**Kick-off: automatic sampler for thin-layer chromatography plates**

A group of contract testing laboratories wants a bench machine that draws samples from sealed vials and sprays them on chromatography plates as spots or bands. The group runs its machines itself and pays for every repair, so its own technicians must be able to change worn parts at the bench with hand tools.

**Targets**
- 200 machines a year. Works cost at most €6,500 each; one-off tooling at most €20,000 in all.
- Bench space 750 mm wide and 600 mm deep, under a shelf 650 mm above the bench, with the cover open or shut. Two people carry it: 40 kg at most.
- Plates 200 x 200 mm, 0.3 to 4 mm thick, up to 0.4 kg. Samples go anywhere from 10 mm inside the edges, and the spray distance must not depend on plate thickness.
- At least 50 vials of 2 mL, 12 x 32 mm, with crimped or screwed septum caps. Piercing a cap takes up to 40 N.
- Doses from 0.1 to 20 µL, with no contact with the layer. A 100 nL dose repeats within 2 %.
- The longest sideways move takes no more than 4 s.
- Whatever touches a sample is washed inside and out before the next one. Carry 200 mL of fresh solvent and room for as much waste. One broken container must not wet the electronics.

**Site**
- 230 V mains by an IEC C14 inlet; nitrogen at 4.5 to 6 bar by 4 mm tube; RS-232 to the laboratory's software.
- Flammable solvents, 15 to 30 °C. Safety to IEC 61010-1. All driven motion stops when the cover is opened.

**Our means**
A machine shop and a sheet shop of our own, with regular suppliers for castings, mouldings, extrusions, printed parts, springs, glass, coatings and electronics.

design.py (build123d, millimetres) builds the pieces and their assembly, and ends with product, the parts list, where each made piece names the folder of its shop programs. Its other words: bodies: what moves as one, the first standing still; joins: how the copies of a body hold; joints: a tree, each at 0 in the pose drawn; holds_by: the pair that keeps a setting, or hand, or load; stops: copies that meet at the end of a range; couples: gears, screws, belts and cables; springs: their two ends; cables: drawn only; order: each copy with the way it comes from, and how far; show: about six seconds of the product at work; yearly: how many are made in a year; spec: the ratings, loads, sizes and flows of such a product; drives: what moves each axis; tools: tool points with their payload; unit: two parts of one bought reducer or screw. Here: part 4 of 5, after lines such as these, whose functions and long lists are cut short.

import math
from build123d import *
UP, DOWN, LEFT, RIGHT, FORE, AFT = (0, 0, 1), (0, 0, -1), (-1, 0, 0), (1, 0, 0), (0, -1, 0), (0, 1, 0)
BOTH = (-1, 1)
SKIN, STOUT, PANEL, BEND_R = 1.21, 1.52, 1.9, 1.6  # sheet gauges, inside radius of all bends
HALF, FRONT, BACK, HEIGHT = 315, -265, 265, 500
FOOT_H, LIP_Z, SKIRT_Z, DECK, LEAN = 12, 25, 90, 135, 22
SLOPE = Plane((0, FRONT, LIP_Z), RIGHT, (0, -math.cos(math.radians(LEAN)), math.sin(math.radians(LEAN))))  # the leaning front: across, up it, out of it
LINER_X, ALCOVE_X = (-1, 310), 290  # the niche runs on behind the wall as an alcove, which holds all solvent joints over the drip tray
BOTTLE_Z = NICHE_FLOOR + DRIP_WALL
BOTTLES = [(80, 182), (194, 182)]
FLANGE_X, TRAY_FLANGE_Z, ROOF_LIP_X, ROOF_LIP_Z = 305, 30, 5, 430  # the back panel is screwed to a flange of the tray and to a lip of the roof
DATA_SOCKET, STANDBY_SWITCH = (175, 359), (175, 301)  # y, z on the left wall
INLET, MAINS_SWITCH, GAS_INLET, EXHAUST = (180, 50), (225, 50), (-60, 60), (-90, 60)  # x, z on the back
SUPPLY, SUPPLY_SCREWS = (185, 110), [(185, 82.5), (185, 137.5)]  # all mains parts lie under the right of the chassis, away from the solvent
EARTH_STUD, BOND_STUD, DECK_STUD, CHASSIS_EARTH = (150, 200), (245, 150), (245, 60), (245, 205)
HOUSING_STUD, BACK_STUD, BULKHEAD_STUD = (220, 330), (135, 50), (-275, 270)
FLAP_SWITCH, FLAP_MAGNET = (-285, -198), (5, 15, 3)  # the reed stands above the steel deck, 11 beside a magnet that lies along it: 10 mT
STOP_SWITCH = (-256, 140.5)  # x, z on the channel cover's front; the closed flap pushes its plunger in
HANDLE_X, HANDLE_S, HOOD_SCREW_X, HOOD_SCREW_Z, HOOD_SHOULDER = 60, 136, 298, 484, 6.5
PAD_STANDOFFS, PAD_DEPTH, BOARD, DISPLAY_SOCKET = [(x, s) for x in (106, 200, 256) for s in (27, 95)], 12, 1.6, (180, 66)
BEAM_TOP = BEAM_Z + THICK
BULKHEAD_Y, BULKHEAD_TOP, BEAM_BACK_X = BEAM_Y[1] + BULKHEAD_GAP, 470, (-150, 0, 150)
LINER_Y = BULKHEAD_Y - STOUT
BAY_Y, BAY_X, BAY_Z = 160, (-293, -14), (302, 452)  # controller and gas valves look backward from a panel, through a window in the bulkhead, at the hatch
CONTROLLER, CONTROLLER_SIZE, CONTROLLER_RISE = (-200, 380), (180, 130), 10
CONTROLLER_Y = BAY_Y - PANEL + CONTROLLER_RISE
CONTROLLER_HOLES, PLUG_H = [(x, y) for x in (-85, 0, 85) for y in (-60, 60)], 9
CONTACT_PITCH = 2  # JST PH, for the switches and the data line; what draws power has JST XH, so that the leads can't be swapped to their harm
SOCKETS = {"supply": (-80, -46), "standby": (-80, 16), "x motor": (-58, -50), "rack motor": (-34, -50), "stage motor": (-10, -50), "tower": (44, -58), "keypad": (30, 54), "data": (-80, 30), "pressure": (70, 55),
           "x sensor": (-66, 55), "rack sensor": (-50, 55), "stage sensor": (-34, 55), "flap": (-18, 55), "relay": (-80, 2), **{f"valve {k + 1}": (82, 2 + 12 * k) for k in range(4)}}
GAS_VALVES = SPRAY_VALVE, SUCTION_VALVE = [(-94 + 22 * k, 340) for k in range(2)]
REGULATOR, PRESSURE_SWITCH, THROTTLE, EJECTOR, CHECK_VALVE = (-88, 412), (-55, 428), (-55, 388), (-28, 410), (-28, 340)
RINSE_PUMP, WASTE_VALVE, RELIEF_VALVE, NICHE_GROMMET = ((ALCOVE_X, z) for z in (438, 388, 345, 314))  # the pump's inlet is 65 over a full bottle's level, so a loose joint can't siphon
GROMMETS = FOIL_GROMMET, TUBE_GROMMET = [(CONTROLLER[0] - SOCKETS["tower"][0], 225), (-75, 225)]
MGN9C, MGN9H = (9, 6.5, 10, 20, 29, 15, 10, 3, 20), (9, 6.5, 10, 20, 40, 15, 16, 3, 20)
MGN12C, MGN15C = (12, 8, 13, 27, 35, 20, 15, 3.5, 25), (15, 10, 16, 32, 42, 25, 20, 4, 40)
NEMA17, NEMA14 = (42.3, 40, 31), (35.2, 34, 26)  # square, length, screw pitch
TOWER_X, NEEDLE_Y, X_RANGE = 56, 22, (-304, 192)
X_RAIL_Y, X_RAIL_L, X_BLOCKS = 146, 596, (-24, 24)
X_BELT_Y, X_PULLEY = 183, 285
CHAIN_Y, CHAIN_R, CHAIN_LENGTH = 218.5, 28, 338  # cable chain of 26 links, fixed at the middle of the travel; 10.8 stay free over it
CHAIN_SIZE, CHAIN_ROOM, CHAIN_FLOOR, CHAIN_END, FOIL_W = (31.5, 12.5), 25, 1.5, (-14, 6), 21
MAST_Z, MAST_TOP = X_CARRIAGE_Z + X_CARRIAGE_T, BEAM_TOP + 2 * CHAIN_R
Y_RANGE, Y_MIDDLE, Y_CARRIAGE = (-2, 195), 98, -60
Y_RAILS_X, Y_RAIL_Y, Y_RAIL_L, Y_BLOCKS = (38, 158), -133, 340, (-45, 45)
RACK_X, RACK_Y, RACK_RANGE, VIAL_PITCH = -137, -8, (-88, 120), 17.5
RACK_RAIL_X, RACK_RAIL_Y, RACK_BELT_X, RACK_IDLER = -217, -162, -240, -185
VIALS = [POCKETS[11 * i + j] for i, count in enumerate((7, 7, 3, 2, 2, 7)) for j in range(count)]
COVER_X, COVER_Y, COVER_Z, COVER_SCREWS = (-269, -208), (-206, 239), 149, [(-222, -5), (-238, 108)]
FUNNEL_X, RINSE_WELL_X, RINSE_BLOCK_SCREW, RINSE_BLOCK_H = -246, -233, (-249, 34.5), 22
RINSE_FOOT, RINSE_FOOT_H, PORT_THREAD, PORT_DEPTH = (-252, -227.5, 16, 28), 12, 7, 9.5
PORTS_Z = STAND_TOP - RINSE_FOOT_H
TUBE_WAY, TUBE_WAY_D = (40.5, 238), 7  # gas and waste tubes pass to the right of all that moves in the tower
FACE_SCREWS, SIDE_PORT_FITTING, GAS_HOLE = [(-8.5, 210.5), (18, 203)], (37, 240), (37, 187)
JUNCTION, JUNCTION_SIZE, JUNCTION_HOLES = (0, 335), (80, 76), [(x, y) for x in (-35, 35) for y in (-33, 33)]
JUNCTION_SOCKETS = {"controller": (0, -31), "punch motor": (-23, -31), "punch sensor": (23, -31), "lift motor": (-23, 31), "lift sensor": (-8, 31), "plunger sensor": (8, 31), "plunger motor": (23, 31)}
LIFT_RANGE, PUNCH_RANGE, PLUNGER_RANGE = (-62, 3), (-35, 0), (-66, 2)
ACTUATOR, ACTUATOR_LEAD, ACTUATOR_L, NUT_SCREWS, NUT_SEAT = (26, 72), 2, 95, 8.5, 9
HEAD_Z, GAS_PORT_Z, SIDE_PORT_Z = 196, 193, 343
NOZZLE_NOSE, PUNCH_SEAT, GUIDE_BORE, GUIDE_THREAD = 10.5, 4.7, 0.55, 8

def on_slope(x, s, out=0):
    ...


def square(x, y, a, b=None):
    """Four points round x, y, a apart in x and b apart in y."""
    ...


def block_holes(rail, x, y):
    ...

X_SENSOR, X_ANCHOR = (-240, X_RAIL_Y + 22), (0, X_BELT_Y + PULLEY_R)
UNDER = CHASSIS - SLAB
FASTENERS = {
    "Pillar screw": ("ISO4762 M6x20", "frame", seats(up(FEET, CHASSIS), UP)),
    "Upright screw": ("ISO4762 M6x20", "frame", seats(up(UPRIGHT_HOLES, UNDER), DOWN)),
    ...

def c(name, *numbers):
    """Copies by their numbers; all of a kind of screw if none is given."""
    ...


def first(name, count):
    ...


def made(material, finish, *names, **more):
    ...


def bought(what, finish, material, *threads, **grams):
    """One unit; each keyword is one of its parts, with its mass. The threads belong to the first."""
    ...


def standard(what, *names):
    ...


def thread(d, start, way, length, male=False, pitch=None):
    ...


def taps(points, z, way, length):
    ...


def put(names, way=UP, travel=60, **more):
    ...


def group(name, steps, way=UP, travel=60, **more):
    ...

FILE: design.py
def drive(*kinds):
    """Steps that drive screws home, one step for each direction; (kind, numbers) takes only those."""
    ways = {}
    for name, *numbers in ((k,) if isinstance(k, str) else k for k in kinds):
        for copy in c(name, *numbers):
            way = Plane(FASTENERS[name][2][int(copy.rpartition("-")[2]) - 1]).z_dir
            ways.setdefault((name, *(round(v, 6) for v in way)), []).append(copy)
    return [put(names, key[1:], int(FASTENERS[key[0]][0].partition("x")[2]) + 2) for key, names in ways.items()]


def pressed(name, count, into, start=1):
    return [[f"{name}-{k}", into, "press"] for k in range(start, start + count)]


NAVY, TOWER_BLUE, WHITE, GREY, TINT = "#16264f paint", "#102f68 paint", "#e6e8e6 paint", "#b4b9bd paint", "#3f6fcc clear"
ALU, SHEET_ALU, STEEL, STAINLESS = "aluminium 6061-T6", "aluminium 5052-H32", "steel DC01", "stainless steel 304"
OUT, IN = tuple(SLOPE.z_dir), tuple(-SLOPE.z_dir)
FLUID_TAPS = taps([(0, -8), (0, 8)], 0, UP, 6)
ACTUATOR_NAME = "NEMA 14 stepper 0.14 N m 0.8 A with lead screw Tr6x2 x 95 and bronze nut"
SYRINGE = "gas-tight side-port syringe 25 uL, 60 mm scale"
BOTTLE = "vacuum-proof laboratory bottle 250 mL with GL45 two-port cap"  # only the rinse bottle has a dip tube; the waste falls in from the cap and cannot siphon back


def rail_set(size, rail_name, block_name, kind, length, rail_g, block_g):
    what = f"profile rail {kind} x {length} with ball blocks"
    return {**bought(what, "steel", "bearing steel 100Cr6", **{rail_name: rail_g}),
            **bought(what, "steel", "bearing steel 100Cr6", *taps(block_holes(size, 0, 0), size[2], DOWN, size[7]), **{block_name: block_g})}


PIECES = {
    **made(STEEL, NAVY, "Base cover", "Well wall", "Splash screen"),
    **made(STEEL, WHITE, "Rear housing", "Back panel", "Hatch", "Channel cover"),
    **made(SHEET_ALU, "#a9c3d6 paint", "Tray"),
    **made(SHEET_ALU, GREY, "Bulkhead", "Service panel"), **made(SHEET_ALU, "#9a9ea3 paint", "Niche liner"), **made(SHEET_ALU, WHITE, "Bottle shelf"),
    **made(SHEET_ALU, TOWER_BLUE, "Tower cover"), **made(SHEET_ALU, NAVY, "Rack carrier"), **made(SHEET_ALU, "aluminium", "Cable mast"),
    **made("acrylic", TINT, "Hood side", "Hood top", "Hood lug"), **made("acrylic", "clear", "Front pane", "Flap"),
    **made("PET", "#e4e6ea plastic", "Keypad film"), **made(SHEET_ALU, "#23262b aluminium", "Slot rim"), **made("ABS", "#2f5f94 plastic", "Key", "Arrow key"),
    **made("FR4", "green", "Controller board", "Display board", "Junction board"),
    **made(ALU, "aluminium", "Chassis plate", "Pillar", "Upright", "Middle angle", "Beam", "Deck post", "Bar post", "Belt anchor", "X carriage", "Y carriage", "Stage blade", "Stage carrier",
           "Panel post", "Waste ledge", "Work ledge", "Rear waste ledge", "Rear work ledge", "Rack carriage", "Carrier spacer", "Rinse stand", "Motor shelf", "Lift lug", "Syringe arm", "Bearing block",
           "Plunger arm", "Plunger clamp", "Punch slider", "Head arm"),
    **made(ALU, "#23262b aluminium", "Motor bracket", "Tower plate", "Lift plate", "Stage plate"), **made(ALU, "#9fadb8 aluminium", "Waste support", "Work support"),
    **made(ALU, "aluminium", "Nozzle nut", threads=[thread(8, (0, 0, 0), UP, 3.5, pitch=1)]),
    **made("brass C360", "brass", "Nozzle body", threads=[thread(8, (0, 0, 6), UP, 4, True, 1), thread(4, (0, 0, 10), DOWN, GUIDE_THREAD + 1)]),
    **made(STAINLESS, "stainless steel", "Tension slide", "Belt pad", "Stripper bar", "Retainer", "Hinge plate", "Support spring"), **made("stainless steel 420", "stainless steel", "Punch"),
    **made("PP", "#dcdedb plastic", "Rack", "Drip tray"), **made("acetal (POM)", "white plastic", "Glide"), **made("acetal (POM)", "#b9bcc0 plastic", "Rinse block"),
    **made("PTFE", "white plastic", "Needle guide", threads=[thread(4, (0, 0, -1.3), DOWN, GUIDE_THREAD - 1.3, True)]),
    **made("acrylic", TINT, "Hood foot"), **made(STAINLESS, "stainless steel", "Plunger fork"),
    **{name: {"bought": kind} for name, (kind, _, _) in FASTENERS.items()},
    **standard("CLINCH M3", "Tray nut", "Bulkhead nut", "Back nut", "Hatch nut", "Inlet nut", "Mast nut", "Face nut", "Roof nut", "Lip nut"), **standard("CLINCH M4", "Hood nut"), **standard("STUD M4x12", "Earth stud"),
    **standard("STANDOFF M3x12", "Display standoff"), **standard("STANDOFF M3x10", "Controller standoff"),
    **standard("ISO10511 M3", "Hinge nut"), **standard("ISO4032 M4", "Earth nut"), **standard("ISO7040 M5", "Thrust nut"),
    **standard("ISO2338 4x16", "Dowel"), **standard("ISO2338 4x18", "Guide pin"), **standard("ISO2338 4x20", "Divider pin"), **standard("ISO2338 4x12", "Head dowel"), **standard("BEARING 625", "Inner ring", "Outer ring"),
    **standard("FOOT 10x3", "Carrier button"), **standard("SWITCH rocker", "Mains switch", "Standby switch"),
    **bought("NdFeB bar magnet 15 x 5 x 3, poles at its ends", "nickel", "steel", Flap_magnet=1.7),
    **bought("stack of 6 disc springs 12 x 4.2 x 0.5 in series, 5.1 free, 165 N at 4.3", "stainless steel", "stainless spring steel 301", Levelling_discs=2.4),
    **bought("end bracket with tie comb and half the 26 links of a cable chain 9.4 x 25 inside, 12.5 x 31.5 outside, pitch 13, R28", "black plastic", "PA6", Cable_chain_end=25),
    **bought("clip-on edge trim for 1 to 2 mm sheet", "black rubber", "rubber", Edge_trim=10), **bought("snap-in blanking plug for a 38 hole", "#16264f plastic", "PA6", Belt_plug=2),
    **bought("rubber foot 38 x 12 with M6 stud", "black rubber", "rubber", thread(6, (0, 0, 0), UP, 12, True), Foot=22),
    **bought("buffer pin 8 x 8, rubber on a steel core with M3 stud", "black rubber", "rubber", thread(3, (0, 0, 0), DOWN, 5, True), Buffer=2),
    **bought("rubber grommet for a 30 hole", "black rubber", "rubber", Grommet=3), **bought("rubber grommet for a 16 hole", "black rubber", "rubber", Niche_grommet=1),
    **bought("rubber grommet for a 6.4 hole", "black rubber", "rubber", Gas_grommet=0.2),
    **bought("ring terminals M4 with toothed washer", "tin", "copper", Earth_terminal=0.5),
    **bought("enclosed power supply 85-264 V AC to 24 V 2.2 A 52 W", "aluminium", "aluminium", *taps([(x - SUPPLY[0], y - SUPPLY[1]) for x, y in SUPPLY_SCREWS], 0, UP, 6), Power_supply=250),
    **bought("mains inlet IEC C14 250 V with fuse T2A and filter", "black plastic", "PA6", Mains_inlet=60),
    **bought("D-sub 9 panel socket", "steel", "steel", *taps([(-12.5, 0), (12.5, 0)], 0, DOWN, 3.5), Data_socket=8),
    **bought("D-sub jack post M3", "nickel", "brass", thread(3, (0, 0, 0), DOWN, 5, True), Jack_post=0.8),
    **bought("reed switch in a flanged barrel M6 x 20", "black plastic", "PA6", thread(6, (0, 0, 0), DOWN, 20, True), Flap_switch=2), **bought("thin brass nut M6", "black paint", "brass", thread(6, (0, 0, 0), UP, 3.2), Flap_switch_nut=1.5),
    **bought("sealed plunger switch in a flanged barrel M6 x 20, stroke 4, 2 N, closed when pushed", "black plastic", "PA6", thread(6, (0, 0, 0), DOWN, 20, True), Stop_switch=4),
    **bought("reflective optical home sensor 5 V with lead", "black plastic", "PC", Home_sensor=4),
    **bought("LCD module 2 x 24, 5 V, backlit", "#1d8a4c plastic", "glass", Display=45),
    **bought("tactile switch 6 x 6 x 7.3 with square stem", "black plastic", "PA6", Key_switch=0.2, Key_stem=0.1),
    **bought("light pipe 3 x 10 with crush ribs, for panels from 1.2", "#9fb6a6 plastic", "PC", Light_pipe=0.1),
    **bought("nylon spacer 3.2 x 6 x 3", "white plastic", "PA6", Board_spacer=0.1),
    **bought("press-in spacer 4.4 x 9 x 6 with knurled shank for a 6 hole", "stainless steel", STAINLESS, Bulkhead_spacer=2.4),
    **bought("solenoid valve 2/2 normally closed 24 V 2 W for gas, 8 bar", "black plastic", "aluminium", *FLUID_TAPS, Gas_valve=45),
    **bought("solenoid valve 3/2 24 V 2 W, PTFE wetted", "#d8cfb4 plastic", "PTFE", *FLUID_TAPS, Solvent_valve=45),
    **bought("self-priming solenoid diaphragm pump 24 V 2 W, 20 uL a stroke, PTFE wetted, with anti-siphon outlet valve 0.3 bar", "#d8cfb4 plastic", "PTFE", *FLUID_TAPS, Rinse_pump=50),
    **bought("needle throttle 0 to 5 L/min, self-locking, 4 mm ports", "aluminium", "aluminium", *FLUID_TAPS, Throttle=22),
    **bought("miniature filter regulator 10 bar with a scale on its knob, one inlet and three outlets of 4 mm", "#50555c plastic", "aluminium", *FLUID_TAPS, Regulator=90),
    **bought("pressure switch 1 to 6 bar", "#50555c plastic", "PA6", *FLUID_TAPS, Pressure_switch=25),
    **bought("vacuum ejector, nozzle 0.3, with ported exhaust", "aluminium", "aluminium", *FLUID_TAPS, Ejector=25),
    **bought("check valve 10 bar, opens at 0.02 bar, PTFE and FFKM wetted", "#d8cfb4 plastic", "PP", *FLUID_TAPS, Check_valve=10),
    **bought("in-line relief valve, set to 0.15 bar, PTFE and FFKM wetted", "#d8cfb4 plastic", "PP", *FLUID_TAPS, Relief_valve=15),
    **bought("bulkhead push-in union 4 mm, M12x1", "nickel", "brass", thread(12, (0, 0, 0), DOWN, 14, True, 1), Gas_union=14),
    **bought("bulkhead push-in reducer, 4 mm inside and 8 mm outside, M12x1", "nickel", "brass", thread(12, (0, 0, 0), DOWN, 14, True, 1), Exhaust_union=14),
    **bought("lock nut M12x1", "nickel", "brass", thread(12, (0, 0, 0), UP, 4, pitch=1), Gas_union_nut=2),
    **bought("barb fitting M3 for 4 mm tube", "nickel", "brass", thread(3, (0, 0, 0), DOWN, 3.5, True), Gas_barb=1),
    **bought("flangeless nut M6 with ferrule for 1.6 tube", "#d8cfb4 plastic", "PP", thread(6, (0, 0, 1), DOWN, PORT_THREAD, True), Rinse_fitting=1),
    **bought("snap-in tube bushing for a 6 hole", "white plastic", "PA6", Tube_bushing=1),
    **bought(BOTTLE, "clear", "glass", thread(45, (0, 0, 124), UP, 12, True, 4), Bottle=210), **bought(BOTTLE, "#b32433 plastic", "PP", thread(45, (0, 0, 118), UP, 20, pitch=4), Bottle_cap=18),
    **bought(BOTTLE, "black plastic", "PTFE", Cap_ports=8),
    "Vial": {"bought": "crimp vial 2 mL 12 x 32 with septum cap", "finish": "clear", "material": "glass", "grams": 2.3, "prop": True},
    "Vial cap": {"bought": "crimp vial 2 mL 12 x 32 with septum cap", "finish": "#c9b4b4 aluminium", "inside": "#c4563a rubber", "material": "aluminium", "grams": 0.3, "prop": True},
    "Layer plate": {"bought": "silica gel plate 100 x 200 on glass", "finish": "white paint", "material": "glass", "grams": 50, "prop": True},
    **bought("knurled shoulder screw M4x6, shoulder 6.5 x 5.5", "stainless steel", STAINLESS, thread(4, (0, 0, 0), DOWN, 6, True), Hood_screw=5),
    **bought("knurled screw M3x7", "stainless steel", STAINLESS, thread(3, (0, 0, 0), DOWN, 7, True), Thumb_screw=2),
    **bought("knurled screw M3x10", "stainless steel", STAINLESS, thread(3, (0, 0, 0), DOWN, 10, True), Fork_screw=2.2),
    # the two hinges hold the flap's 1.1 N m with 1.4; the hand then tips the hood with 5.5 N m, and its weight resists with 7.2, besides the screws in its lugs
    **bought("torque hinge 36 x 30, 0.7 N m", "chrome", "zinc", Fixed_leaf=12, Moving_leaf=11),
    **bought("bar handle 10 x 142, M4 at 120", "#e8eaec aluminium", "aluminium", *(thread(4, (s * HANDLE_X, 0, 0), UP, 10) for s in BOTH), Handle=36),
    **bought("NEMA 17 stepper motor 0.42 N m 1.2 A", "black paint", "steel", *taps(square(0, 0, NEMA17[2]), 0, DOWN, 5), Belt_motor=268, Belt_motor_rotor=12),
    **bought("NEMA 14 stepper motor 0.14 N m 0.8 A", "black paint", "steel", *taps(square(0, 0, NEMA14[2]), 0, DOWN, 5), Plunger_motor=160, Plunger_motor_rotor=10),
    **bought(ACTUATOR_NAME, "black paint", "steel", *taps(square(0, 0, NEMA14[2]), 0, DOWN, 5), Actuator_motor=160), **bought(ACTUATOR_NAME, "steel", "steel", Actuator_screw=27),
    **bought(ACTUATOR_NAME, "bronze", "phosphor bronze", *taps([(0, -NUT_SCREWS), (0, NUT_SCREWS)], 0, UP, 3), Actuator_nut=12),
    **bought("lead screw 6x1 with turned end and anti-backlash nut", "steel", STAINLESS, thread(5, (0, 0, -17), UP, 7.5, True), Plunger_lead_screw=33),
    **bought("lead screw 6x1 with turned end and anti-backlash nut", "black plastic", "acetal (POM)", Plunger_lead_nut=3),
    **bought("beam coupling 16 x 20, bores 5 and 4", "aluminium", "aluminium", *(thread(3, (8, 0, z), LEFT, 5.5) for z in (4.5, 15.5)), Coupling=9),
    **bought("toothed pulley GT2, 20 teeth, bore 5", "aluminium", "aluminium", thread(3, (8, 0, 7), LEFT, 5.5), Pulley=6),
    **bought("ball-bearing idler pulley GT2, 20 teeth", "aluminium", "aluminium", Idler=4, Idler_sleeve=1),
    **bought("toothed belt GT2 x 6 x 1180", "black rubber", "rubber", X_belt=11), **bought("toothed belt GT2 x 6 x 820", "black rubber", "rubber", Y_belt=8),
    **rail_set(MGN15C, "X rail", "X block", "MGN15C", X_RAIL_L, 630, 59), **rail_set(MGN12C, "Y rail", "Y block", "MGN12C", Y_RAIL_L, 221, 34),
    **rail_set(MGN12C, "Rack rail", "Rack block", "MGN12C", Y_RAIL_L, 221, 34), **rail_set(MGN9H, "Lift rail", "Lift block", "MGN9H", 195, 74, 26),
    **rail_set(MGN9H, "Punch rail", "Punch block", "MGN9H", 85, 32, 26), **rail_set(MGN9C, "Plunger rail", "Plunger block", "MGN9C", 112, 43, 16),
    **bought(SYRINGE, "clear", "glass", Syringe_barrel=7), **bought(SYRINGE, "stainless steel", STAINLESS, Syringe_hub=5, Needle=0.1, Plunger=2), **bought(SYRINGE, "white plastic", "PTFE", Side_port=2),
}

KEY_CAPS = first("Key", 5) + c("Arrow key", 1, 2)
BODIES = {
    "frame": ["Chassis plate-1"],
    "tower": [*c("X block", 1, 2), "X carriage-1", "Cable mast-1", *c("Mast nut", 1, 2), "Cable chain end-2", "Belt anchor-1", "Belt pad-1", "Tower plate-1", "Tower cover-1", *c("Face nut", 1, 2), "Tube bushing-1", "Gas grommet-1", *first("Board spacer", 4),
              "Junction board-1", "Lift rail-1", "Punch rail-1", *c("Motor shelf", 1, 2), *c("Actuator motor", 1, 2), *c("Buffer", 7, 8, 9, 10), *c("Home sensor", 4, 5)],
    "lift": [*c("Lift block", 1, 2), "Lift plate-1", "Lift lug-1", "Actuator nut-1", "Syringe arm-1", "Plunger motor-1", "Bearing block-1", *c("Outer ring", 1, 2), "Retainer-1", "Plunger rail-1",
             *c("Buffer", 11, 12), "Home sensor-6", *c("Thumb screw", 1, 2), "Syringe barrel-1", "Syringe hub-1", "Needle-1", "Side port-1"],
    "plunger": ["Plunger block-1", "Plunger arm-1", "Plunger lead nut-1", "Plunger clamp-1", "Plunger fork-1", "Fork screw-1", "Plunger-1"],
    "punch": ["Punch block-1", "Punch slider-1", "Actuator nut-2", *c("Head dowel", 1, 2), "Head arm-1", "Nozzle body-1", "Nozzle nut-1", "Needle guide-1", "Punch-1", "Gas barb-1"],
    "stage": [*first("Y block", 4), "Y carriage-1", "Belt anchor-2", "Belt pad-2", "Stage blade-1", "Stage carrier-1", *first("Levelling discs", 3), "Stage plate-1", *c("Divider pin", 1, 2),
              "Waste ledge-1", "Work ledge-1", "Rear waste ledge-1", "Rear work ledge-1", *first("Support spring", 8)],
    "waste support": ["Waste support-1", *c("Guide pin", 1, 2, 3, 4), "Layer plate-1"],
    "work support": ["Work support-1", *c("Guide pin", 5, 6, 7, 8), "Layer plate-2"],
    "rack": [*c("Rack block", 1, 2), "Rack carriage-1", "Belt anchor-3", "Belt pad-3", *first("Carrier spacer", 3), "Rack carrier-1", *c("Glide", 1, 2), "Carrier button-1", "Rack-1",
             *first("Vial", len(VIALS)), *first("Vial cap", len(VIALS))],
    "flap": ["Flap-1", *c("Moving leaf", 1, 2), *c("Hinge plate", 3, 4), *c("Hinge nut", 5, 6, 7, 8), "Handle-1", "Flap magnet-1"],
    **{f"{axis} rotor": [f"Belt motor rotor-{k}", f"Pulley-{k}"] for k, axis in enumerate(("x", "stage", "rack"), 1)},
    **{f"{axis} idler": [f"Idler-{k}"] for k, axis in enumerate(("x", "stage", "rack"), 1)},
    **{f"key {k}": [cap, f"Key stem-{k}"] for k, cap in enumerate(KEY_CAPS, 1)},
    "lift rotor": ["Actuator screw-1"], "punch rotor": ["Actuator screw-2"],
    "plunger rotor": ["Plunger motor rotor-1", "Coupling-1", "Plunger lead screw-1", *c("Inner ring", 1, 2), "Thrust nut-1"],
}
for kind, (_, body, _) in FASTENERS.items():
    BODIES[body] += c(kind)


def slide(name, on, moves, point, axis, travel, **more):
    return {"name": name, "type": "slide", "on": on, "moves": moves, "at": list(point), "axis": list(axis), "range": list(travel), **more}


def spindle(name, on, place):
    return {"name": name, "type": "hinge", "on": on, "moves": name, "at": list(place.position), "axis": list(UP)}


def over_vial(k):
    return {"x": RACK_X + VIALS[k][0] - TOWER_X, "rack": NEEDLE_Y - RACK_Y - VIALS[k][1]}


def belt_drive(k, axis):
    """Steps for a belt's motor with its pulley, and for its idler on the tension slide."""
    motor = [put([f"Belt motor-{k}", f"Belt motor rotor-{k}"]), put(f"Pulley-{k}", DOWN if k == 1 else UP, 25), *drive(axis + " pulley screw")]
    return motor, group(axis + " idler", [put(f"Tension slide-{k}"), put([f"Idler sleeve-{k}", f"Idler-{k}"]), *drive(("Idler screw", k))])


def belt_clamp(k, axis, belt):
    """The endless belt is laid over its wheels and into the anchor, and tensioned by the idler's slide."""
    return [put(f"Belt anchor-{k}"), {"put": [belt], "in_place": "wound"}, put(f"Belt pad-{k}"), *drive(axis + " belt screw")]


def actuator(k, axis, carrier, *more):
    return group(axis + " drive", [put([f"Actuator motor-{k}", f"Actuator screw-{k}", f"Actuator nut-{k}"]), put(f"Motor shelf-{k}", DOWN, 110), *drive(axis + " motor screw"),
                                   put(carrier, DOWN, 100), *drive(axis + " nut screw"), *more], path=[[0, -3, 0], [70, 0, 0]])


(X_MOTOR_STEPS, X_IDLER_STEPS), (Y_MOTOR_STEPS, Y_IDLER_STEPS), (RACK_MOTOR_STEPS, RACK_IDLER_STEPS) = (belt_drive(k, a) for k, a in enumerate(("X", "Y", "Rack"), 1))
CHASSIS_STEPS = [
    put("Chassis plate-1"), put("Earth terminal-7", DOWN, 15), *drive("Earth screw", "Floor screw"),
    # the stage's right rail and the rack's are pushed against their shoulders and tightened; the left one lies loose as yet
    put(["Y rail-1", *c("Y block", 1, 2)]), put(["Y rail-2", *c("Y block", 3, 4)]), put(["Rack rail-1", *c("Rack block", 1, 2)]), *drive(("Base rail screw", *range(9, 25))),
    put(c("Buffer", 3, 4, 5, 6)), put(c("Home sensor", 2, 3)), *drive("Base sensor screw"),
    *group("Y motor", Y_MOTOR_STEPS, DOWN), *group("Rack motor", RACK_MOTOR_STEPS, DOWN), *drive("Base motor screw"), *Y_IDLER_STEPS, *RACK_IDLER_STEPS, *drive("Base tension screw"),
    *belt_clamp(2, "Y", "Y belt-1"), put("Y carriage-1"), *drive("Y block screw", "Y anchor screw"),
    *drive(("Base rail screw", *range(1, 9))),  # one by one, as the carriage is run along and sets the left rail parallel
    *belt_clamp(3, "Rack", "Y belt-2"), put("Rack carriage-1"), *drive("Rack block screw", "Rack anchor screw"), put(first("Carrier spacer", 3)),
    *group("carrier", [put("Rack carrier-1"), put(c("Glide", 1, 2), DOWN), *drive("Glide screw"), put("Carrier button-1", FORE, 10)]), *drive("Carrier screw"),
    put("Well wall-1"), *drive("Well screw"), put(first("Deck post", 6)), put("Bar post-1"), put("Middle angle-1"),
    *group("rinse station", [put("Rinse stand-1"), put("Rinse block-1"), *drive("Rinse block screw"), put(c("Rinse fitting", 1, 2), DOWN, 20)]), *drive("Post screw"),
    *group("left upright", [put("Upright-1"), put(c("Dowel", 1, 2), DOWN, 15), put(c("Dowel", 5, 6), UP, 15)]),
    *group("right upright", [put("Upright-2"), put(c("Dowel", 3, 4), DOWN, 15), put(c("Dowel", 7, 8), UP, 15)]), *drive("Upright screw"),
]
BASE_COVER_STEPS = [
    put("Base cover-1"), put(first("Display standoff", 6), OUT, 20), put("Keypad film-1", OUT, 10), put(c("Light pipe", 1, 2), OUT, 15), put("Slot rim-1"), put("Flap switch-1", DOWN, 25), put("Flap switch nut-1", UP, 25),
    put("Earth stud-5", UP, 15), put("Earth terminal-5", DOWN, 15), put("Earth nut-5", DOWN, 15),
    *group("display", [put("Display board-1"), put("Display-1", OUT, 15), *(put([f"Key switch-{k}", f"Key stem-{k}"], OUT, 15) for k in range(1, 8))], IN, 20),
    *drive("Display screw"), put(KEY_CAPS, OUT, 15),
]
LIFT_STEPS = [
    put("Lift plate-1"), put(["Plunger rail-1", "Plunger block-1"], FORE), *drive("Plunger rail screw"), put(c("Buffer", 11, 12), FORE), put("Home sensor-6", FORE), *drive("Plunger sensor screw"),
    put("Plunger arm-1", FORE), *drive("Plunger block screw"), put("Plunger clamp-1", DOWN), *drive("Clamp screw"), put("Plunger fork-1", DOWN, 15), put("Fork screw-1", DOWN, 15),
    *group("thrust bearing", [put("Bearing block-1"), put(["Outer ring-1", "Inner ring-1"]), put(["Outer ring-2", "Inner ring-2"]), put("Retainer-1"), *drive("Retainer screw")], FORE),
    *drive("Bearing block screw"), put(["Plunger lead screw-1", "Plunger lead nut-1"], UP, 170), *drive("Plunger nut screw"), put("Thrust nut-1", DOWN, 25), put("Coupling-1", DOWN, 25),
    *group("syringe holder", [put("Syringe arm-1"), put(["Plunger motor-1", "Plunger motor rotor-1"], DOWN), *drive("Plunger motor screw")], DOWN), *drive("Holder screw", "Coupling screw"),
]

TOWER_STEPS = [
    put("Tower plate-1"), put(["Lift rail-1", *c("Lift block", 1, 2)], FORE), put(["Punch rail-1", "Punch block-1"], FORE), *drive(("Tower rail screw", 1, 2, 3, 4, 5, 6)),
    put(c("Tower rail screw", 7, 8), FORE, 12, aside={"Punch block-1": [0, 0, PUNCH_RANGE[0]]}),  # with the block run down its rail
    put(c("Buffer", 7, 8, 9, 10), FORE), put(c("Home sensor", 4, 5), FORE), *drive("Tower sensor screw"),
    *group("lift", LIFT_STEPS, FORE, 110), put(first("Lift block screw", 4), FORE, 90), put(c("Lift block screw", 5, 6, 7, 8), FORE, 45), *actuator(2, "Punch", "Punch slider-1", put(c("Head dowel", 1, 2), DOWN, 15)), *drive("Punch block screw"),
    *actuator(1, "Lift", "Lift lug-1"), *drive("Lug screw", "Shelf screw"), put("X carriage-1", AFT), *drive("Tower screw"),
    put(first("Board spacer", 4), AFT), put("Junction board-1", AFT), *drive("Junction screw"),
    *group("head", [put("Nozzle body-1"), put("Punch-1", DOWN, 15), put("Gas barb-1", RIGHT, 15), put("Head arm-1")], DOWN), *drive("Head screw"),
    # a mandrel in the syringe's seat enters the nozzle's bore and centres it; the nut is tightened with 2 N m by pin spanner, against a spanner on the flats
    put("Nozzle nut-1", UP, 15), put("Needle guide-1", UP, 15),
    *group("tower cover", [put("Tower cover-1"), put(c("Face nut", 1, 2), AFT, 10), *drive("Face screw"), put(["Tube bushing-1", "Gas grommet-1"], FORE, 15)], UP, 310), *drive("Tower cover screw"),
    # the syringe goes in last, with the punch run down; the fork's screw is drawn tight with the plunger at the bottom of its barrel
    put(["Syringe barrel-1", "Syringe hub-1", "Needle-1", "Side port-1", "Plunger-1"], FORE, aside={copy: [0, 0, PUNCH_RANGE[0]] for copy in BODIES["punch"]}),
    put("Thumb screw-1", LEFT, 15), put("Thumb screw-2", RIGHT, 15),
]
PANEL_STEPS = [
    put("Service panel-1"), put(first("Controller standoff", 6), FORE, 15),
    put([*c("Gas valve", 1, 2), "Throttle-1", "Regulator-1", "Pressure switch-1", "Ejector-1", "Check valve-1"], AFT), *drive("Valve screw"), put("Controller board-1", AFT), *drive("Controller screw"),
    put(first("Panel post", 4), AFT), *drive(("Panel screw", 1, 2, 3, 4)),
]
BULKHEAD_STEPS = [
    put("Bulkhead-1"), put(first("Bulkhead nut", 7), AFT, 10), put(first("Bulkhead spacer", 7), FORE, 10), put("Earth stud-6", FORE, 15), put("Earth terminal-6", AFT, 15), put("Earth nut-6", AFT, 15), put(first("Grommet", 2), AFT, 10), put("Edge trim-1", UP, 10),
    put("Splash screen-1", FORE), *drive("Screen screw", "Corner screw"), put("Niche liner-1", FORE, 110), *drive("Niche screw"), put("Niche grommet-1", AFT, 8),
    put(["Rinse pump-1", "Solvent valve-1", "Relief valve-1"], FORE, 110), *drive("Alcove screw"),
    *group("service panel", PANEL_STEPS, FORE), *drive(("Panel screw", 5, 6, 7, 8)), put("Drip tray-1", FORE, 110), {"put": ["Bottle shelf-1"], "path": [[0, 0, 19], [0, -110, 0]]},
]
HOOD_STEPS = [
    put("Hood top-1"), put("Hood side-1", LEFT), put("Hood side-2", RIGHT), put(c("Hood lug", 1, 2), DOWN), put(c("Hood foot", 1, 2), DOWN), put("Front pane-1", OUT),
    put(c("Hinge plate", 1, 2), IN, 10), put(first("Hinge nut", 4), IN, 10),  # taped behind the pane until the flap is hung
]
FLAP_STEPS = [  # a spanner from inside, under the raised flap, holds the pane's nuts
    *group("flap", [put("Flap-1"), put("Handle-1", OUT), *drive("Handle screw"), put("Flap magnet-1", IN, 10), put(["Fixed leaf-1", "Moving leaf-1"], OUT), put(["Fixed leaf-2", "Moving leaf-2"], OUT),
                    *drive("Flap screw"), put(c("Hinge plate", 3, 4), IN, 10), put(c("Hinge nut", 5, 6, 7, 8), IN, 10)], OUT),
    *drive("Pane screw"),
]
ORDER = [
    put("Tray-1"), put(c("Tray nut", 1, 2), RIGHT, 10), put(c("Tray nut", 3, 4), LEFT, 10), put(c("Tray nut", 5, 6, 7, 8), FORE, 10), put(c("Earth stud", 1, 4), DOWN, 15), put(c("Earth terminal", 1, 4)), put(c("Earth nut", 1, 4)),
    put("Earth terminal-8"), put("Earth nut-7"),
    put("Power supply-1"), *drive("Supply screw"), put(first("Pillar", 4)), put(first("Foot", 4), DOWN, 15),
    *group("chassis", CHASSIS_STEPS, UP, 120), *drive("Pillar screw"),
    *group("base cover", BASE_COVER_STEPS, path=[[0, 0, 1], [0, -520, 0]]), *drive("Deck screw"), put("Belt plug-1", UP, 10),
    # in use the rack is run to the front, clear of the stripper bar, and dropped in there
    put("Rack-1"), *(put([f"Vial-{k}", f"Vial cap-{k}"]) for k in range(1, len(VIALS) + 1)),
    *group("channel cover", [put("Channel cover-1"), put("Lip nut-1", LEFT, 10), *drive("Lip screw"), put("Stop switch-1", FORE, 25), put("Flap switch nut-2", AFT, 25)]), *drive("Channel screw"), put("Stripper bar-1"), *drive("Bar screw"),
    # the X rail is pushed against its shoulder and tightened
    put("Beam-1"), *drive("Beam screw", "Angle screw"), put(["X rail-1", *c("X block", 1, 2)]), *drive("X rail screw"), put(c("Buffer", 1, 2)), put("Home sensor-1"), *drive("X sensor screw"),
    put("Stage blade-1"), *group("stage plate", [put("Stage carrier-1"), put(first("Levelling discs", 3)), put("Stage plate-1"), put(c("Divider pin", 1, 2)), *drive("Levelling screw")]),
    # a dial gauge on an X block sets the plate's front edge true within 0.05; then the blade's screws are tightened through the plate's window
    *drive("Blade screw"), put(first("Support spring", 8)),
    *group("waste support", [put("Waste support-1"), put(c("Guide pin", 1, 2, 3, 4), DOWN, 10)]), *group("work support", [put("Work support-1"), put(c("Guide pin", 5, 6, 7, 8), DOWN, 10)]),
    # two plates hold the supports down while the ledges go on; in use a plate slides in under the rear lip
    put(c("Layer plate", 1, 2)), put(["Waste ledge-1", "Work ledge-1"], FORE, 20), put(["Rear waste ledge-1", "Rear work ledge-1"], AFT, 20), *drive("Ledge screw"),
    *group("X motor", [*X_MOTOR_STEPS, put("Motor bracket-1", DOWN), *drive("X motor screw")]), *drive("Bracket screw"), *X_IDLER_STEPS, *drive("X tension screw"), *belt_clamp(1, "X", "X belt-1"),
    *group("tower", TOWER_STEPS), *drive("X block screw"), *group("mast", [put("Cable mast-1"), put(c("Mast nut", 1, 2), DOWN, 10)]), *drive("X anchor screw"),
    put(c("Cable chain end", 1, 2)), *drive("Chain screw", "Mast screw"),
    *group("bulkhead", BULKHEAD_STEPS, path=[[0, 3.5, 0], [0, 0, 400]]), *drive("Bulkhead screw"),
    *group("housing", [put("Rear housing-1"), put(c("Hood nut", 1, 2), AFT, 10), put(c("Roof nut", 1, 2), FORE, 10), put("Data socket-1", RIGHT, 20), put(c("Jack post", 1, 2), LEFT, 10), put("Standby switch-1", LEFT, 25),
                       put("Earth stud-2", LEFT, 15), put("Earth terminal-2", RIGHT, 15), put("Earth nut-2", RIGHT, 15)], UP, 500), *drive("Housing screw"),
    *group("back", [put("Back panel-1"), put(c("Back nut", 1, 2), RIGHT, 10), put(c("Back nut", 3, 4), LEFT, 10), put(first("Hatch nut", 4), FORE, 10),
                    put(c("Inlet nut", 1, 2), FORE, 10), put("Mains inlet-1", AFT), *drive("Inlet screw"), put("Mains switch-1", AFT, 25),
                    put(["Gas union-1", "Exhaust union-1"], AFT, 25), put(c("Gas union nut", 1, 2), FORE, 25), put("Earth stud-3", AFT, 15), put("Earth terminal-3", FORE, 15), put("Earth nut-3", FORE, 15)], AFT), *drive("Back screw"),
    # the housing's data lead and the two cores of its switch are plugged in through the open hatch
    put("Hatch-1", AFT, 20), *drive("Hatch screw"),
    *({"put": [f"Bottle-{k}", f"Bottle cap-{k}", f"Cap ports-{k}"], "path": [[0, 0, 19], [194 - x, 0, 0], [0, -110, 0]] if k == 1 else [[0, 0, 19], [0, -110, 0]]} for k, (x, _) in enumerate(BOTTLES, 1)),
    *group("hood", HOOD_STEPS, path=[[0, 0, 25], [0, -420, 0]]),     # by hand, before the flap is hung: in through its opening, up to the lugs and back into their holes
    {"put": c("Hood screw", 1, 2), "path": [[0, -20, 0], [0, 0, -180], [0, -420, 0]]},
    *FLAP_STEPS,
]


def lead(d, finish, *runs):
    """A cable or tube. Each run is a body and the corners along which it is tied to that body; between two runs it flexes."""
    through = []
    for body, *corners in runs:
        corners = [Vector(p) + Vector(0 if body == "frame" else TOWER_X, 0, 0) for p in corners]
        for k, (a, b) in enumerate(zip(corners, corners[1:])):
            way, ends = (b - a).normalized(), (k > 0, k < len(corners) - 2)
            ease = min(5 * d + 3, (b - a).length / max(sum(ends), 1))
            for point in (a + way * ease * ends[0], b - way * ease * ends[1]):
                if not through or (point - Vector(through[-1][1])).length > 0.5:
                    through.append([body, [round(v, 2) for v in point], [round(v, 3) for v in way]])
    return {"d": d, "finish": finish, "through": through}


def pair(shift, d, finish, *runs):
    """Two leads side by side."""
    return [lead(d, finish, *((body, *(Vector(p) + Vector(shift) * s / 2 for p in corners)) for body, *corners in runs)) for s in BOTH]


def plug(socket, y=200, dz=0):
    """The last two corners of a lead to the controller; a single core ends on its pin, dz from the socket's middle."""
    x, z = CONTROLLER[0] - SOCKETS[socket][0], CONTROLLER[1] + SOCKETS[socket][1] + dz
    return (x, y, z), (x, CONTROLLER_Y + BOARD + PLUG_H, z)


def riser(x, low=72, y=200):
    """From under the chassis, up behind the bulkhead and forward over the sill of its window."""
    return (x, 252, low), (x, 256, BAY_Z[0] + 15), (x, y, BAY_Z[0] + 15)


def chain(dy, out=0):
    """Through the cable chain, dy beside and out outside its middle: the corners on the beam, and the one on the tower."""
    y, z, r = CHAIN_Y + dy, BEAM_TOP + CHAIN_SIZE[1] / 2 + CHAIN_R, CHAIN_R + out
    x, corner = CHAIN_END[1] + (CHAIN_LENGTH - math.pi * CHAIN_R + TOWER_X) / 2, r * math.tan(math.pi / 8)
    return [(CHAIN_END[1], y, z - r), (x + corner, y, z - r), (x + r, y, z - corner), (x + r, y, z + corner), (x + corner, y, z + r), (x - corner, y, z + r)], (CHAIN_END[1], y, z + r)


def turn_back(dy, out):
    """From the chain's moving end round the top of the mast, and in again under it."""
    end, low = chain(dy, out)[1], MAST_Z + 10.5 - out
    x = CHAIN_END[0] - (end[2] - low) / 2
    return end, (x, *end[1:]), (x, end[1], low)


def foil_edge(w):
    """An edge of the flat cable, from the controller to the junction board. It changes direction in two folds of 45 degrees."""
    (x, z), y, (fixed, _) = FOIL_GROMMET, CONTROLLER_Y + BOARD + 1, chain(-w)
    return (("frame", (x + w, y, CONTROLLER[1] - 62), (x + w, y, BAY_Z[0] + 5), (x + w, 248, BAY_Z[0] + 5), (x + w, 248, z), (x + w, CHAIN_Y - w, z), (x + 50, *fixed[0][1:]), *fixed),
            ("tower", *turn_back(-w, 0), (w, CHAIN_Y - w, MAST_Z + 10.5), (w, 160, 238), (w, 123.5, 238), (w, *tower_plug("controller")[1][1:])))


def tower_tube(dy, dz):
    """A tube from the sill of the window to the chain's end on the beam, and from its other end through the tower's plate."""
    (x, z), (fixed, _), low = (TUBE_GROMMET[0] - dy / 2, TUBE_GROMMET[1]), chain(dy, 2.5), MAST_Z + 8
    return ([(x, 252, BAY_Z[0] + 8), (x, 252, z), (x, CHAIN_Y + dy, z), (CHAIN_END[0] - 15, *fixed[0][1:]), *fixed],
            [*turn_back(dy, 2.5), (15 + dy / 3, CHAIN_Y + dy, low), (15 + dy / 3, 185, low), (TUBE_WAY[0], 155, TUBE_WAY[1] + dz), (TUBE_WAY[0], 90, TUBE_WAY[1] + dz)])


def port(unit, dx, dz, out, y=215):
    """The corner behind a push-in port on the service panel, and the port."""
    return (unit[0] + dx, y, unit[1] + dz), (unit[0] + dx, BAY_Y + out + 8, unit[1] + dz)


def to_standby(k):
    """From the service bay to a terminal of the standby switch, with slack to pull it off."""
    y, z = STANDBY_SWITCH[0], STANDBY_SWITCH[1] + 2.5 * k
    return (-225, 222 + 2 * k, 330), (-272, 222 + 2 * k, 330), (-272, 200, z + 3), (-275, y, z), (17.1 - HALF, y, z)


def wet_port(unit, dz, y, out=30):
    """A port of a unit in the alcove, and the corner in front of it."""
    return (unit[0], LINER_Y - out, unit[1] + dz), (unit[0], y, unit[1] + dz)


def from_alcove(dx, dz, y, behind):
    """From a corner at y in the alcove through its grommet, to a corner behind the bulkhead."""
    x, z = NICHE_GROMMET[0] + dx, NICHE_GROMMET[1] + dz
    return (x, y, z), (x, behind, z)


def bottle_port(k, dx, y, lane):
    """To a bottle's cap, from a loop that hangs at y in the alcove and lets the bottle be drawn out and opened."""
    (x, middle), top, side = BOTTLES[k], BOTTLE_Z + 153, ALCOVE_X - 12
    return ((ALCOVE_X, y, 320), (side, y - 22, 320), (side, y - 22, top + 17), (side - 30, lane, top + 17), (x + dx - 22, lane, top + 17),
            (x + dx - 22, middle, top + 17), (x + dx, middle, top + 17), (x + dx, middle, top))


def tower_plug(socket, reach=12):
    """The last two corners of a lead to the junction board, whose sockets look up and down."""
    x, z = JUNCTION_SOCKETS[socket]
    edge = JUNCTION[1] + math.copysign(JUNCTION_SIZE[1] / 2, z)
    return (-x, 123.5, edge + math.copysign(reach, z)), (-x, 123.5, edge)


BLACK, RIBBON, PTFE, AIR = "black rubber", "#9a9a9a plastic", "white plastic", "#3f8fd8 plastic"
EARTH = "#9cc21c plastic"
SUPPLY_END, INLET_END, SWITCH_END = SUPPLY[1] + 49.5, BACK - 45, BACK - 17.1
GAS_TUBE, WASTE_TUBE = tower_tube(-7, -1.2), tower_tube(7, 2)
# Rails:
#   85 to 264 V AC, 0.9 A at most: inlet with fuse and filter, mains switch in the live core, supply, all on fully insulated terminals under the chassis;
#   earth to the tray under a nut of its own, and from there to the supply's case, back panel, chassis, base cover, bulkhead and housing
#   24 V, 2.2 A: supply to the controller's J1, fuse and soft start (1.1 A for 30 ms), whose gate the standby switch on J18 works with 0.5 mA;
#   behind it a relay on the controller, whose coil (15 mA, with a diode across it) the stop switch on J19 feeds, and after the relay a second soft start and six TMC2226 drivers (2 A each);
#   past the relay, straight from the first soft start: three valves and the rinse pump, 2 W each, on low-side switches
#   5 V, 1 A: converter on the controller; ATmega128, RS-232, display, keys, six home sensors
# Loads: belt motors x, rack, stage (1.2 A) on J2 to J4 with their sensors on J7 to J9; lift, punch and plunger motors (0.8 A) and their sensors on J5, by the
# flat cable in the chain to the junction board; keypad on J6; flap switch on J10, in the drivers' enable line, so that the open flap cuts all drives; pressure switch on J11;
# valves and pump on J12 to J15; data socket on J16. The motors run open loop from their home sensors and have no brakes: their detent torque holds
# lift and punch when the power is off. The instrument has no fan.
CABLES = [
    lead(2.2, "brown plastic", ("frame", (INLET[0] + 7, INLET_END, 44), (INLET[0] + 7, 205, 44), (MAINS_SWITCH[0], 205, MAINS_SWITCH[1] + 2.5), (MAINS_SWITCH[0], SWITCH_END, MAINS_SWITCH[1] + 2.5))),
    lead(2.2, "brown plastic", ("frame", (MAINS_SWITCH[0], SWITCH_END, MAINS_SWITCH[1] - 2.5), (MAINS_SWITCH[0], 225, MAINS_SWITCH[1] - 2.5), (SUPPLY[0] + 30, 185, 30), (SUPPLY[0] + 30, SUPPLY_END, 30))),
    lead(2.2, "blue plastic", ("frame", (INLET[0] - 7, INLET_END, 44), (INLET[0] - 7, 195, 44), (SUPPLY[0] + 20, 182, 30), (SUPPLY[0] + 20, SUPPLY_END, 30))),
    lead(2.2, EARTH, ("frame", (INLET[0], INLET_END, 58), (INLET[0], 190, 58), (INLET[0], EARTH_STUD[1], 14.8), (EARTH_STUD[0] + 4, EARTH_STUD[1], 14.8))),
    lead(2.2, EARTH, ("frame", (SUPPLY[0] + 10, SUPPLY_END, 30), (SUPPLY[0] + 10, 176, 30), (EARTH_STUD[0], 176, 19.1), (EARTH_STUD[0], EARTH_STUD[1] - 4, 19.1))),
    lead(2.2, EARTH, ("frame", (EARTH_STUD[0] - 4, EARTH_STUD[1], 19.1), (125, EARTH_STUD[1], 19.1), (125, 245, 19.1), (BACK_STUD[0], BACK - SKIN - 1.3, TRAY_FLANGE_Z + 7), (BACK_STUD[0], BACK - SKIN - 1.3, BACK_STUD[1] - 4))),
    lead(2.2, EARTH, ("frame", (EARTH_STUD[0], EARTH_STUD[1] + 4, 19.1), (EARTH_STUD[0], 220, 19.1), (262, 220, 14.8), (262, BOND_STUD[1], 14.8), (BOND_STUD[0] + 4, BOND_STUD[1], 14.8))),
    lead(2.2, EARTH, ("frame", (BOND_STUD[0], BOND_STUD[1] + 4, 14.8), (BOND_STUD[0], 175, 14.8), (BOND_STUD[0], 175, UNDER - 1.3), (CHASSIS_EARTH[0], CHASSIS_EARTH[1] - 4, UNDER - 1.3))),
    lead(2.2, EARTH, ("frame", (BOND_STUD[0], BOND_STUD[1] - 4, 14.8), (BOND_STUD[0], 100, 14.8), (BOND_STUD[0], 100, DECK - SKIN - 1.3), (DECK_STUD[0], DECK_STUD[1] + 4, DECK - SKIN - 1.3))),
    lead(2.2, EARTH, ("frame", (CHASSIS_EARTH[0], CHASSIS_EARTH[1] + 4, UNDER - 1.3), (CHASSIS_EARTH[0], 252, 84), (-210, 252, 84), (-210, 252, 180),
                      (BULKHEAD_STUD[0], BULKHEAD_Y + PANEL + 3, 240), (BULKHEAD_STUD[0], BULKHEAD_Y + PANEL + 1.3, BULKHEAD_STUD[1] - 4))),
    lead(2.2, EARTH, ("frame", (BULKHEAD_STUD[0], BULKHEAD_Y + PANEL + 1.3, BULKHEAD_STUD[1] + 4), (BULKHEAD_STUD[0] + 8, 252, 285), (BULKHEAD_STUD[0] + 8, 252, 350), (-280, 220, 360),
                      (-311, HOUSING_STUD[0], 355), (SKIN + 1.3 - HALF, HOUSING_STUD[0], HOUSING_STUD[1] + 4))),
    lead(2.2, "red plastic", ("frame", (SUPPLY[0] - 30, SUPPLY_END, 30), (SUPPLY[0] - 30, 172, 30), (-150, 172, 30), *riser(-150, 60, 220), *plug("supply", 220))),
    *(lead(1.4, "white plastic", ("frame", *to_standby(s)[::-1], *plug("standby", 222 + 2 * s, -s * CONTACT_PITCH / 2))) for s in BOTH),
    lead(2.2, BLACK, ("frame", (SUPPLY[0] - 22, SUPPLY_END, 30), (SUPPLY[0] - 22, 168, 34), (-146, 168, 34), *riser(-146, 60, 210), *plug("supply", 210))),
    lead(4, BLACK, ("frame", (-X_PULLEY, X_BELT_Y - 24.15, 268.6), (-X_PULLEY, 141, 268.6), (-260, 141, 279), (-260, 194, 279), (-260, 194, 345), *plug("x motor", 194))),
    lead(4, BLACK, ("frame", (Y_MIDDLE - 24.15, 225, 51.5), (30, 225, 51.5), (-30, 196, 45), (-190, 196, 45), *riser(-190), *plug("stage motor"))),
    lead(4, BLACK, ("frame", (RACK_BELT_X - 24.15, 205, 51.5), (-290, 205, 51.5), (-290, 168, 66), (-166, 168, 72), *riser(-166), *plug("rack motor"))),
    lead(2.5, BLACK, ("frame", (X_SENSOR[0] - 18, X_SENSOR[1], 210), (-310, X_SENSOR[1], 210), (-310, 150, 250), (-310, 150, 279), (-267, 150, 279), (-267, 197, 279), (-267, 197, 400), *plug("x sensor", 197))),
    lead(2.5, BLACK, ("frame", (177, -142, 99), (177, -160, 99), (205, -160, 104), (212, -130, 104), (212, -120, 76), (212, 30, 76), (-158, 190, 76), *riser(-158, 76, 214), *plug("stage sensor", 214))),
    lead(2.5, BLACK, ("frame", (-198, -172, 99), (-198, -220, 99), (-198, -220, 78), *riser(-174, 78, 217), *plug("rack sensor", 217))),
    lead(2.5, BLACK, ("frame", (*FLAP_SWITCH, DECK - SKIN - 1), (*FLAP_SWITCH, 102), (-258, -219, 102), (-245, -219, 80), (-205, -170, 80), *riser(-182, 80, 214), *plug("flap", 214))),
    lead(2.5, BLACK, ("frame", (STOP_SWITCH[0], COVER_Y[0] + 20, STOP_SWITCH[1]), (STOP_SWITCH[0], -172, STOP_SWITCH[1]), (STOP_SWITCH[0], -172, 114), (-232, -219, 114), (-232, -219, 80), (-201, -170, 80),
                      *riser(-178, 80, 206), *plug("relay", 206))),
    lead(5, RIBBON, ("frame", on_slope(*DISPLAY_SOCKET, -PAD_DEPTH - BOARD - PLUG_H), on_slope(*DISPLAY_SOCKET, -50), (160, -120, 66), (-200, 150, 62), *riser(-200, 62, 210), *plug("keypad", 210))),
    lead(3, RIBBON, ("frame", (SKIN + 10 - HALF, *DATA_SOCKET), (-294, *DATA_SOCKET), (-280, 205, 385), (-200, 228, 385), *plug("data", 222))),
    *(lead(3, BLACK, ("frame", (x, 172, z + 22), (x, 172, z + 28), (x, 204 + 4 * k, z + 28), (-115, 204 + 4 * k, z + 28), *plug(f"valve {k + 1}", 204 + 4 * k))) for k, (x, z) in enumerate(GAS_VALVES)),
    *(lead(2.5, BLACK, ("frame", *wet_port(unit, 17, y, 22), (ALCOVE_X + 12, y, unit[1]), (ALCOVE_X + 12, y, 335), *from_alcove(3.5, dz, y, behind), (-115, behind, NICHE_GROMMET[1] + dz), *plug(f"valve {k}", behind - 36)))
      for k, unit, y, dz, behind in ((3, RINSE_PUMP, 198, 1.4, 255), (4, WASTE_VALVE, 202, -1.4, 251))),
    lead(3, BLACK, ("frame", (PRESSURE_SWITCH[0], 169, PRESSURE_SWITCH[1] + 17), (PRESSURE_SWITCH[0], 169, 462), (-110, 200, 462), (-240, 200, 458), *plug("pressure"))),
    *(lead(3.5, "black plastic", ("frame", *fixed), ("tower", (end[0] + 10, *end[1:]), end)) for s in BOTH for fixed, end in [chain(s * (CHAIN_SIZE[0] + CHAIN_ROOM) / 4)]),
    *(lead(0.3, RIBBON, *foil_edge(s * FOIL_W / 2)) for s in BOTH),
    *pair((2.5, 0, 0), 1.2, RIBBON, ("tower", (26, 92.6, 453.5), (26, 123.5, 453.5), *tower_plug("lift motor"))),
    *pair((2.5, 0, 0), 1.2, RIBBON, ("tower", (26, 92.6, 307.5), (26, 102, 307.5), (26, 102, 286), *tower_plug("punch motor", 11))),
    # the two leads to the lift roll behind its plate; their ties are furthest apart with the lift at the top
    *pair((0, 1.4, 0), 1.2, RIBBON, ("tower", *tower_plug("plunger motor")[::-1], (-26, 102.5, 385), (-15, 102.5, 378), (-15, 102.5, 292), (-24, 102.5, 292), (-24, 102.5, 302)),
          ("lift", (-40, 102.5, 367), (-40, 102.5, 247.5), (-24, 96, 247.5), (-24, 87.3, 247.5))),
    lead(1.2, RIBBON, ("tower", (-15.5, 104, 445), (-15.5, 104, 455), (-26, 104, 455), (-26, 104, 396), (-26, 123.5, 396), *tower_plug("lift sensor"))),
    lead(1.2, RIBBON, ("tower", (12.5, 104, 260), (12.5, 104, 291), (32, 104, 291), (32, 123, 291), (32, 126, 278), *tower_plug("punch sensor", 19))),
    lead(1.2, RIBBON, ("tower", *tower_plug("plunger sensor", 26)[::-1], (-30, 123.5, 399), (-30, 105, 399), (-30, 105, 389)), ("lift", (-43, 105, 454), (-43, 105, 465), (-39.5, 88, 465), (-39.5, 88, 446))),
    # gas at 4.5 to 6 bar to the regulator, set to 3 bar; from it to the pressure switch and to the two gas valves
    lead(4, AIR, ("frame", (GAS_INLET[0], BACK - 16, GAS_INLET[1]), (GAS_INLET[0], 215, GAS_INLET[1]), (-108, 205, 72), (-108, 252, 72), (-108, 252, REGULATOR[1] + 6), *port(REGULATOR, -6, 6, 26, 225))),
    *(lead(4, AIR, ("frame", *port(REGULATOR, dx, dz, 26, 222)[::-1], *port(unit, 0, z, out, 222)))
      for dx, dz, unit, z, out in ((6, 6, PRESSURE_SWITCH, -10, 18), (-6, -6, SPRAY_VALVE, -5, 22), (6, -6, SUCTION_VALVE, -5, 22))),
    # spray: valve, throttle (set to 0.8 to 2 L/min), nozzle; the tube slides in the cover's grommet as the punch moves, and is fed from the loop behind it
    lead(4, AIR, ("frame", *port(SPRAY_VALVE, 0, -15, 22, 230)[::-1], *port(THROTTLE, 0, -10, 18, 230))),
    lead(4, AIR, ("frame", *port(THROTTLE, 0, 10, 18, 252)[::-1], *GAS_TUBE[0]),
         ("tower", *GAS_TUBE[1], (42, 52, 236), (42, 52, 212), (42, 92, 212), (42, 92, GAS_HOLE[1]), (GAS_HOLE[0], 56, GAS_HOLE[1]), (GAS_HOLE[0], 38, GAS_HOLE[1])),
         ("punch", (20, NEEDLE_Y, GAS_PORT_Z), (13.25, NEEDLE_Y, GAS_PORT_Z))),
    # suction: valve, ejector, which draws on the waste bottle and blows out through the back, by a union that won't take the 4 mm supply tube.
    # The check valve keeps a blocked exhaust's pressure from the bottle; should it leak, the relief valve holds the bottle to 0.15 bar, 1.3 MPa in its base.
    lead(4, AIR, ("frame", *port(SUCTION_VALVE, 0, -15, 22, 240)[::-1], *port(EJECTOR, 0, 20, 16, 240))),
    lead(3, AIR, ("frame", *port(EJECTOR, 0, 0, 16, 204)[::-1], (-40, 204, 380), *port(CHECK_VALVE, 0, 10, 16, 204))),
    lead(3, AIR, ("frame", *wet_port(RELIEF_VALVE, -10, 194), *from_alcove(0, 3.8, 194, 259), *port(CHECK_VALVE, 0, -10, 16, 259))),
    lead(3, AIR, ("frame", *wet_port(RELIEF_VALVE, 10, 176), *bottle_port(1, 5, 176, 208))),
    lead(4, AIR, ("frame", *port(EJECTOR, 0, -20, 16, 258)[::-1], (-48, 258, 290), (-48, 252, 76), (-48, 200, 76), (EXHAUST[0], 200, EXHAUST[1]), (EXHAUST[0], BACK - 16, EXHAUST[1]))),
    # solvent: rinse bottle (its second port is its vent), pump, rinse well
    lead(1.6, PTFE, ("frame", *wet_port(RINSE_PUMP, -5, 164), *bottle_port(0, -5, 164, 218))),
    # waste: the solvent valve joins the waste bottle to the funnel at rest, and to the syringe's side port when it is switched on
    *(lead(1.6, PTFE, ("frame", (x, NEEDLE_Y, PORTS_Z - 9), (x, NEEDLE_Y, PORTS_Z - 14.3), (x, 60, PORTS_Z - 14.3), (x, 100, 130), (x, 247, 130), (-150, 247, z), (ALCOVE_X + dx, 247, z),
                       *from_alcove(dx, dz, y, 256)[::-1], *wet_port(unit, -15, y)[::-1]))
      for x, z, unit, y, dx, dz in ((RINSE_WELL_X, 184, RINSE_PUMP, 182, -4.2, 0), (FUNNEL_X, 181, WASTE_VALVE, 189, -2.5, -3))),
    lead(1.6, PTFE, ("frame", *wet_port(WASTE_VALVE, -5, 185), *from_alcove(0, -4.2, 185, 252), (ALCOVE_X, 252, 270), (WASTE_TUBE[0][0][0], 252, 270), *WASTE_TUBE[0][1:]),
         ("tower", *WASTE_TUBE[1], (TUBE_WAY[0], 62, SIDE_PORT_FITTING[1]), (SIDE_PORT_FITTING[0], 52, SIDE_PORT_FITTING[1]), (SIDE_PORT_FITTING[0], 22, SIDE_PORT_FITTING[1]), (20, 8, 240)),
         ("lift", (-10, -6, 310), (-8, -8, SIDE_PORT_Z), (0, NEEDLE_Y - 13, SIDE_PORT_Z))),
    lead(1.6, PTFE, ("frame", *wet_port(WASTE_VALVE, 5, 170), *bottle_port(1, -5, 170, 213))),
]

product = {
    "name": "Automatic TLC plate sampler",
    "yearly": 200,
    "pieces": PIECES,
    "bodies": BODIES,
    "joins": [
        *([f"Earth stud-{k}", sheet, "press"] for k, sheet in enumerate(("Tray-1", "Rear housing-1", "Back panel-1", "Tray-1", "Base cover-1", "Bulkhead-1"), 1)),
        *pressed("Tray nut", 8, "Tray-1"), *pressed("Bulkhead nut", 7, "Bulkhead-1"), *pressed("Bulkhead spacer", 7, "Bulkhead-1"), *pressed("Controller standoff", 6, "Service panel-1"),
        *pressed("Hatch nut", 4, "Back panel-1"), *pressed("Inlet nut", 2, "Back panel-1"), *pressed("Mast nut", 2, "Cable mast-1"), *pressed("Head dowel", 2, "Punch slider-1"),
        *pressed("Back nut", 4, "Back panel-1"), *pressed("Hood nut", 2, "Rear housing-1"), *pressed("Face nut", 2, "Tower cover-1"), ["Tube bushing-1", "Tower cover-1", "snap"],
        *pressed("Roof nut", 2, "Rear housing-1"), *pressed("Lip nut", 1, "Channel cover-1"), *pressed("Display standoff", 6, "Base cover-1"), *pressed("Light pipe", 2, "Base cover-1"),
        *(join for start, upright in ((1, 1), (3, 2), (5, 1), (7, 2)) for join in pressed("Dowel", 2, f"Upright-{upright}", start)),
        *pressed("Divider pin", 2, "Stage plate-1"), *pressed("Guide pin", 4, "Waste support-1"), *pressed("Guide pin", 4, "Work support-1", 5),
        ["Punch-1", "Nozzle body-1", "press"], ["Mains switch-1", "Back panel-1", "snap"], ["Standby switch-1", "Rear housing-1", "snap"], ["Belt plug-1", "Base cover-1", "snap"], ["Edge trim-1", "Bulkhead-1", "clamp"],
        ["Keypad film-1", "Base cover-1", "glue"], ["Slot rim-1", "Base cover-1", "glue"], ["Carrier button-1", "Rack carrier-1", "glue"], ["Flap magnet-1", "Flap-1", "glue"],
        *([part, "Display board-1", "solder"] for part in ("Display-1", *first("Key switch", 7))),
        *([cap, f"Key stem-{k}", "glue"] for k, cap in enumerate(KEY_CAPS, 1)),
        *([f"Hood side-{k}", other, "glue"] for k in (1, 2) for other in ("Hood top-1", "Front pane-1", f"Hood lug-{k}", f"Hood foot-{k}")), *([f"Hood lug-{k}", "Hood top-1", "glue"] for k in (1, 2)),  # solvent cement
        ["Hood top-1", "Front pane-1", "glue"], *([side, "Base cover-1", "rests"] for side in c("Hood side", 1, 2)),
        ["Drip tray-1", "Niche liner-1", "rests"], ["Bottle shelf-1", "Drip tray-1", "rests"], *([bottle, "Drip tray-1", "rests"] for bottle in c("Bottle", 1, 2)), ["Rack-1", "Rack carrier-1", "rests"],
        *([vial, "Rack-1", "rests"] for vial in first("Vial", len(VIALS))), ["Layer plate-1", "Waste support-1", "rests"], ["Layer plate-2", "Work support-1", "rests"],
    ],
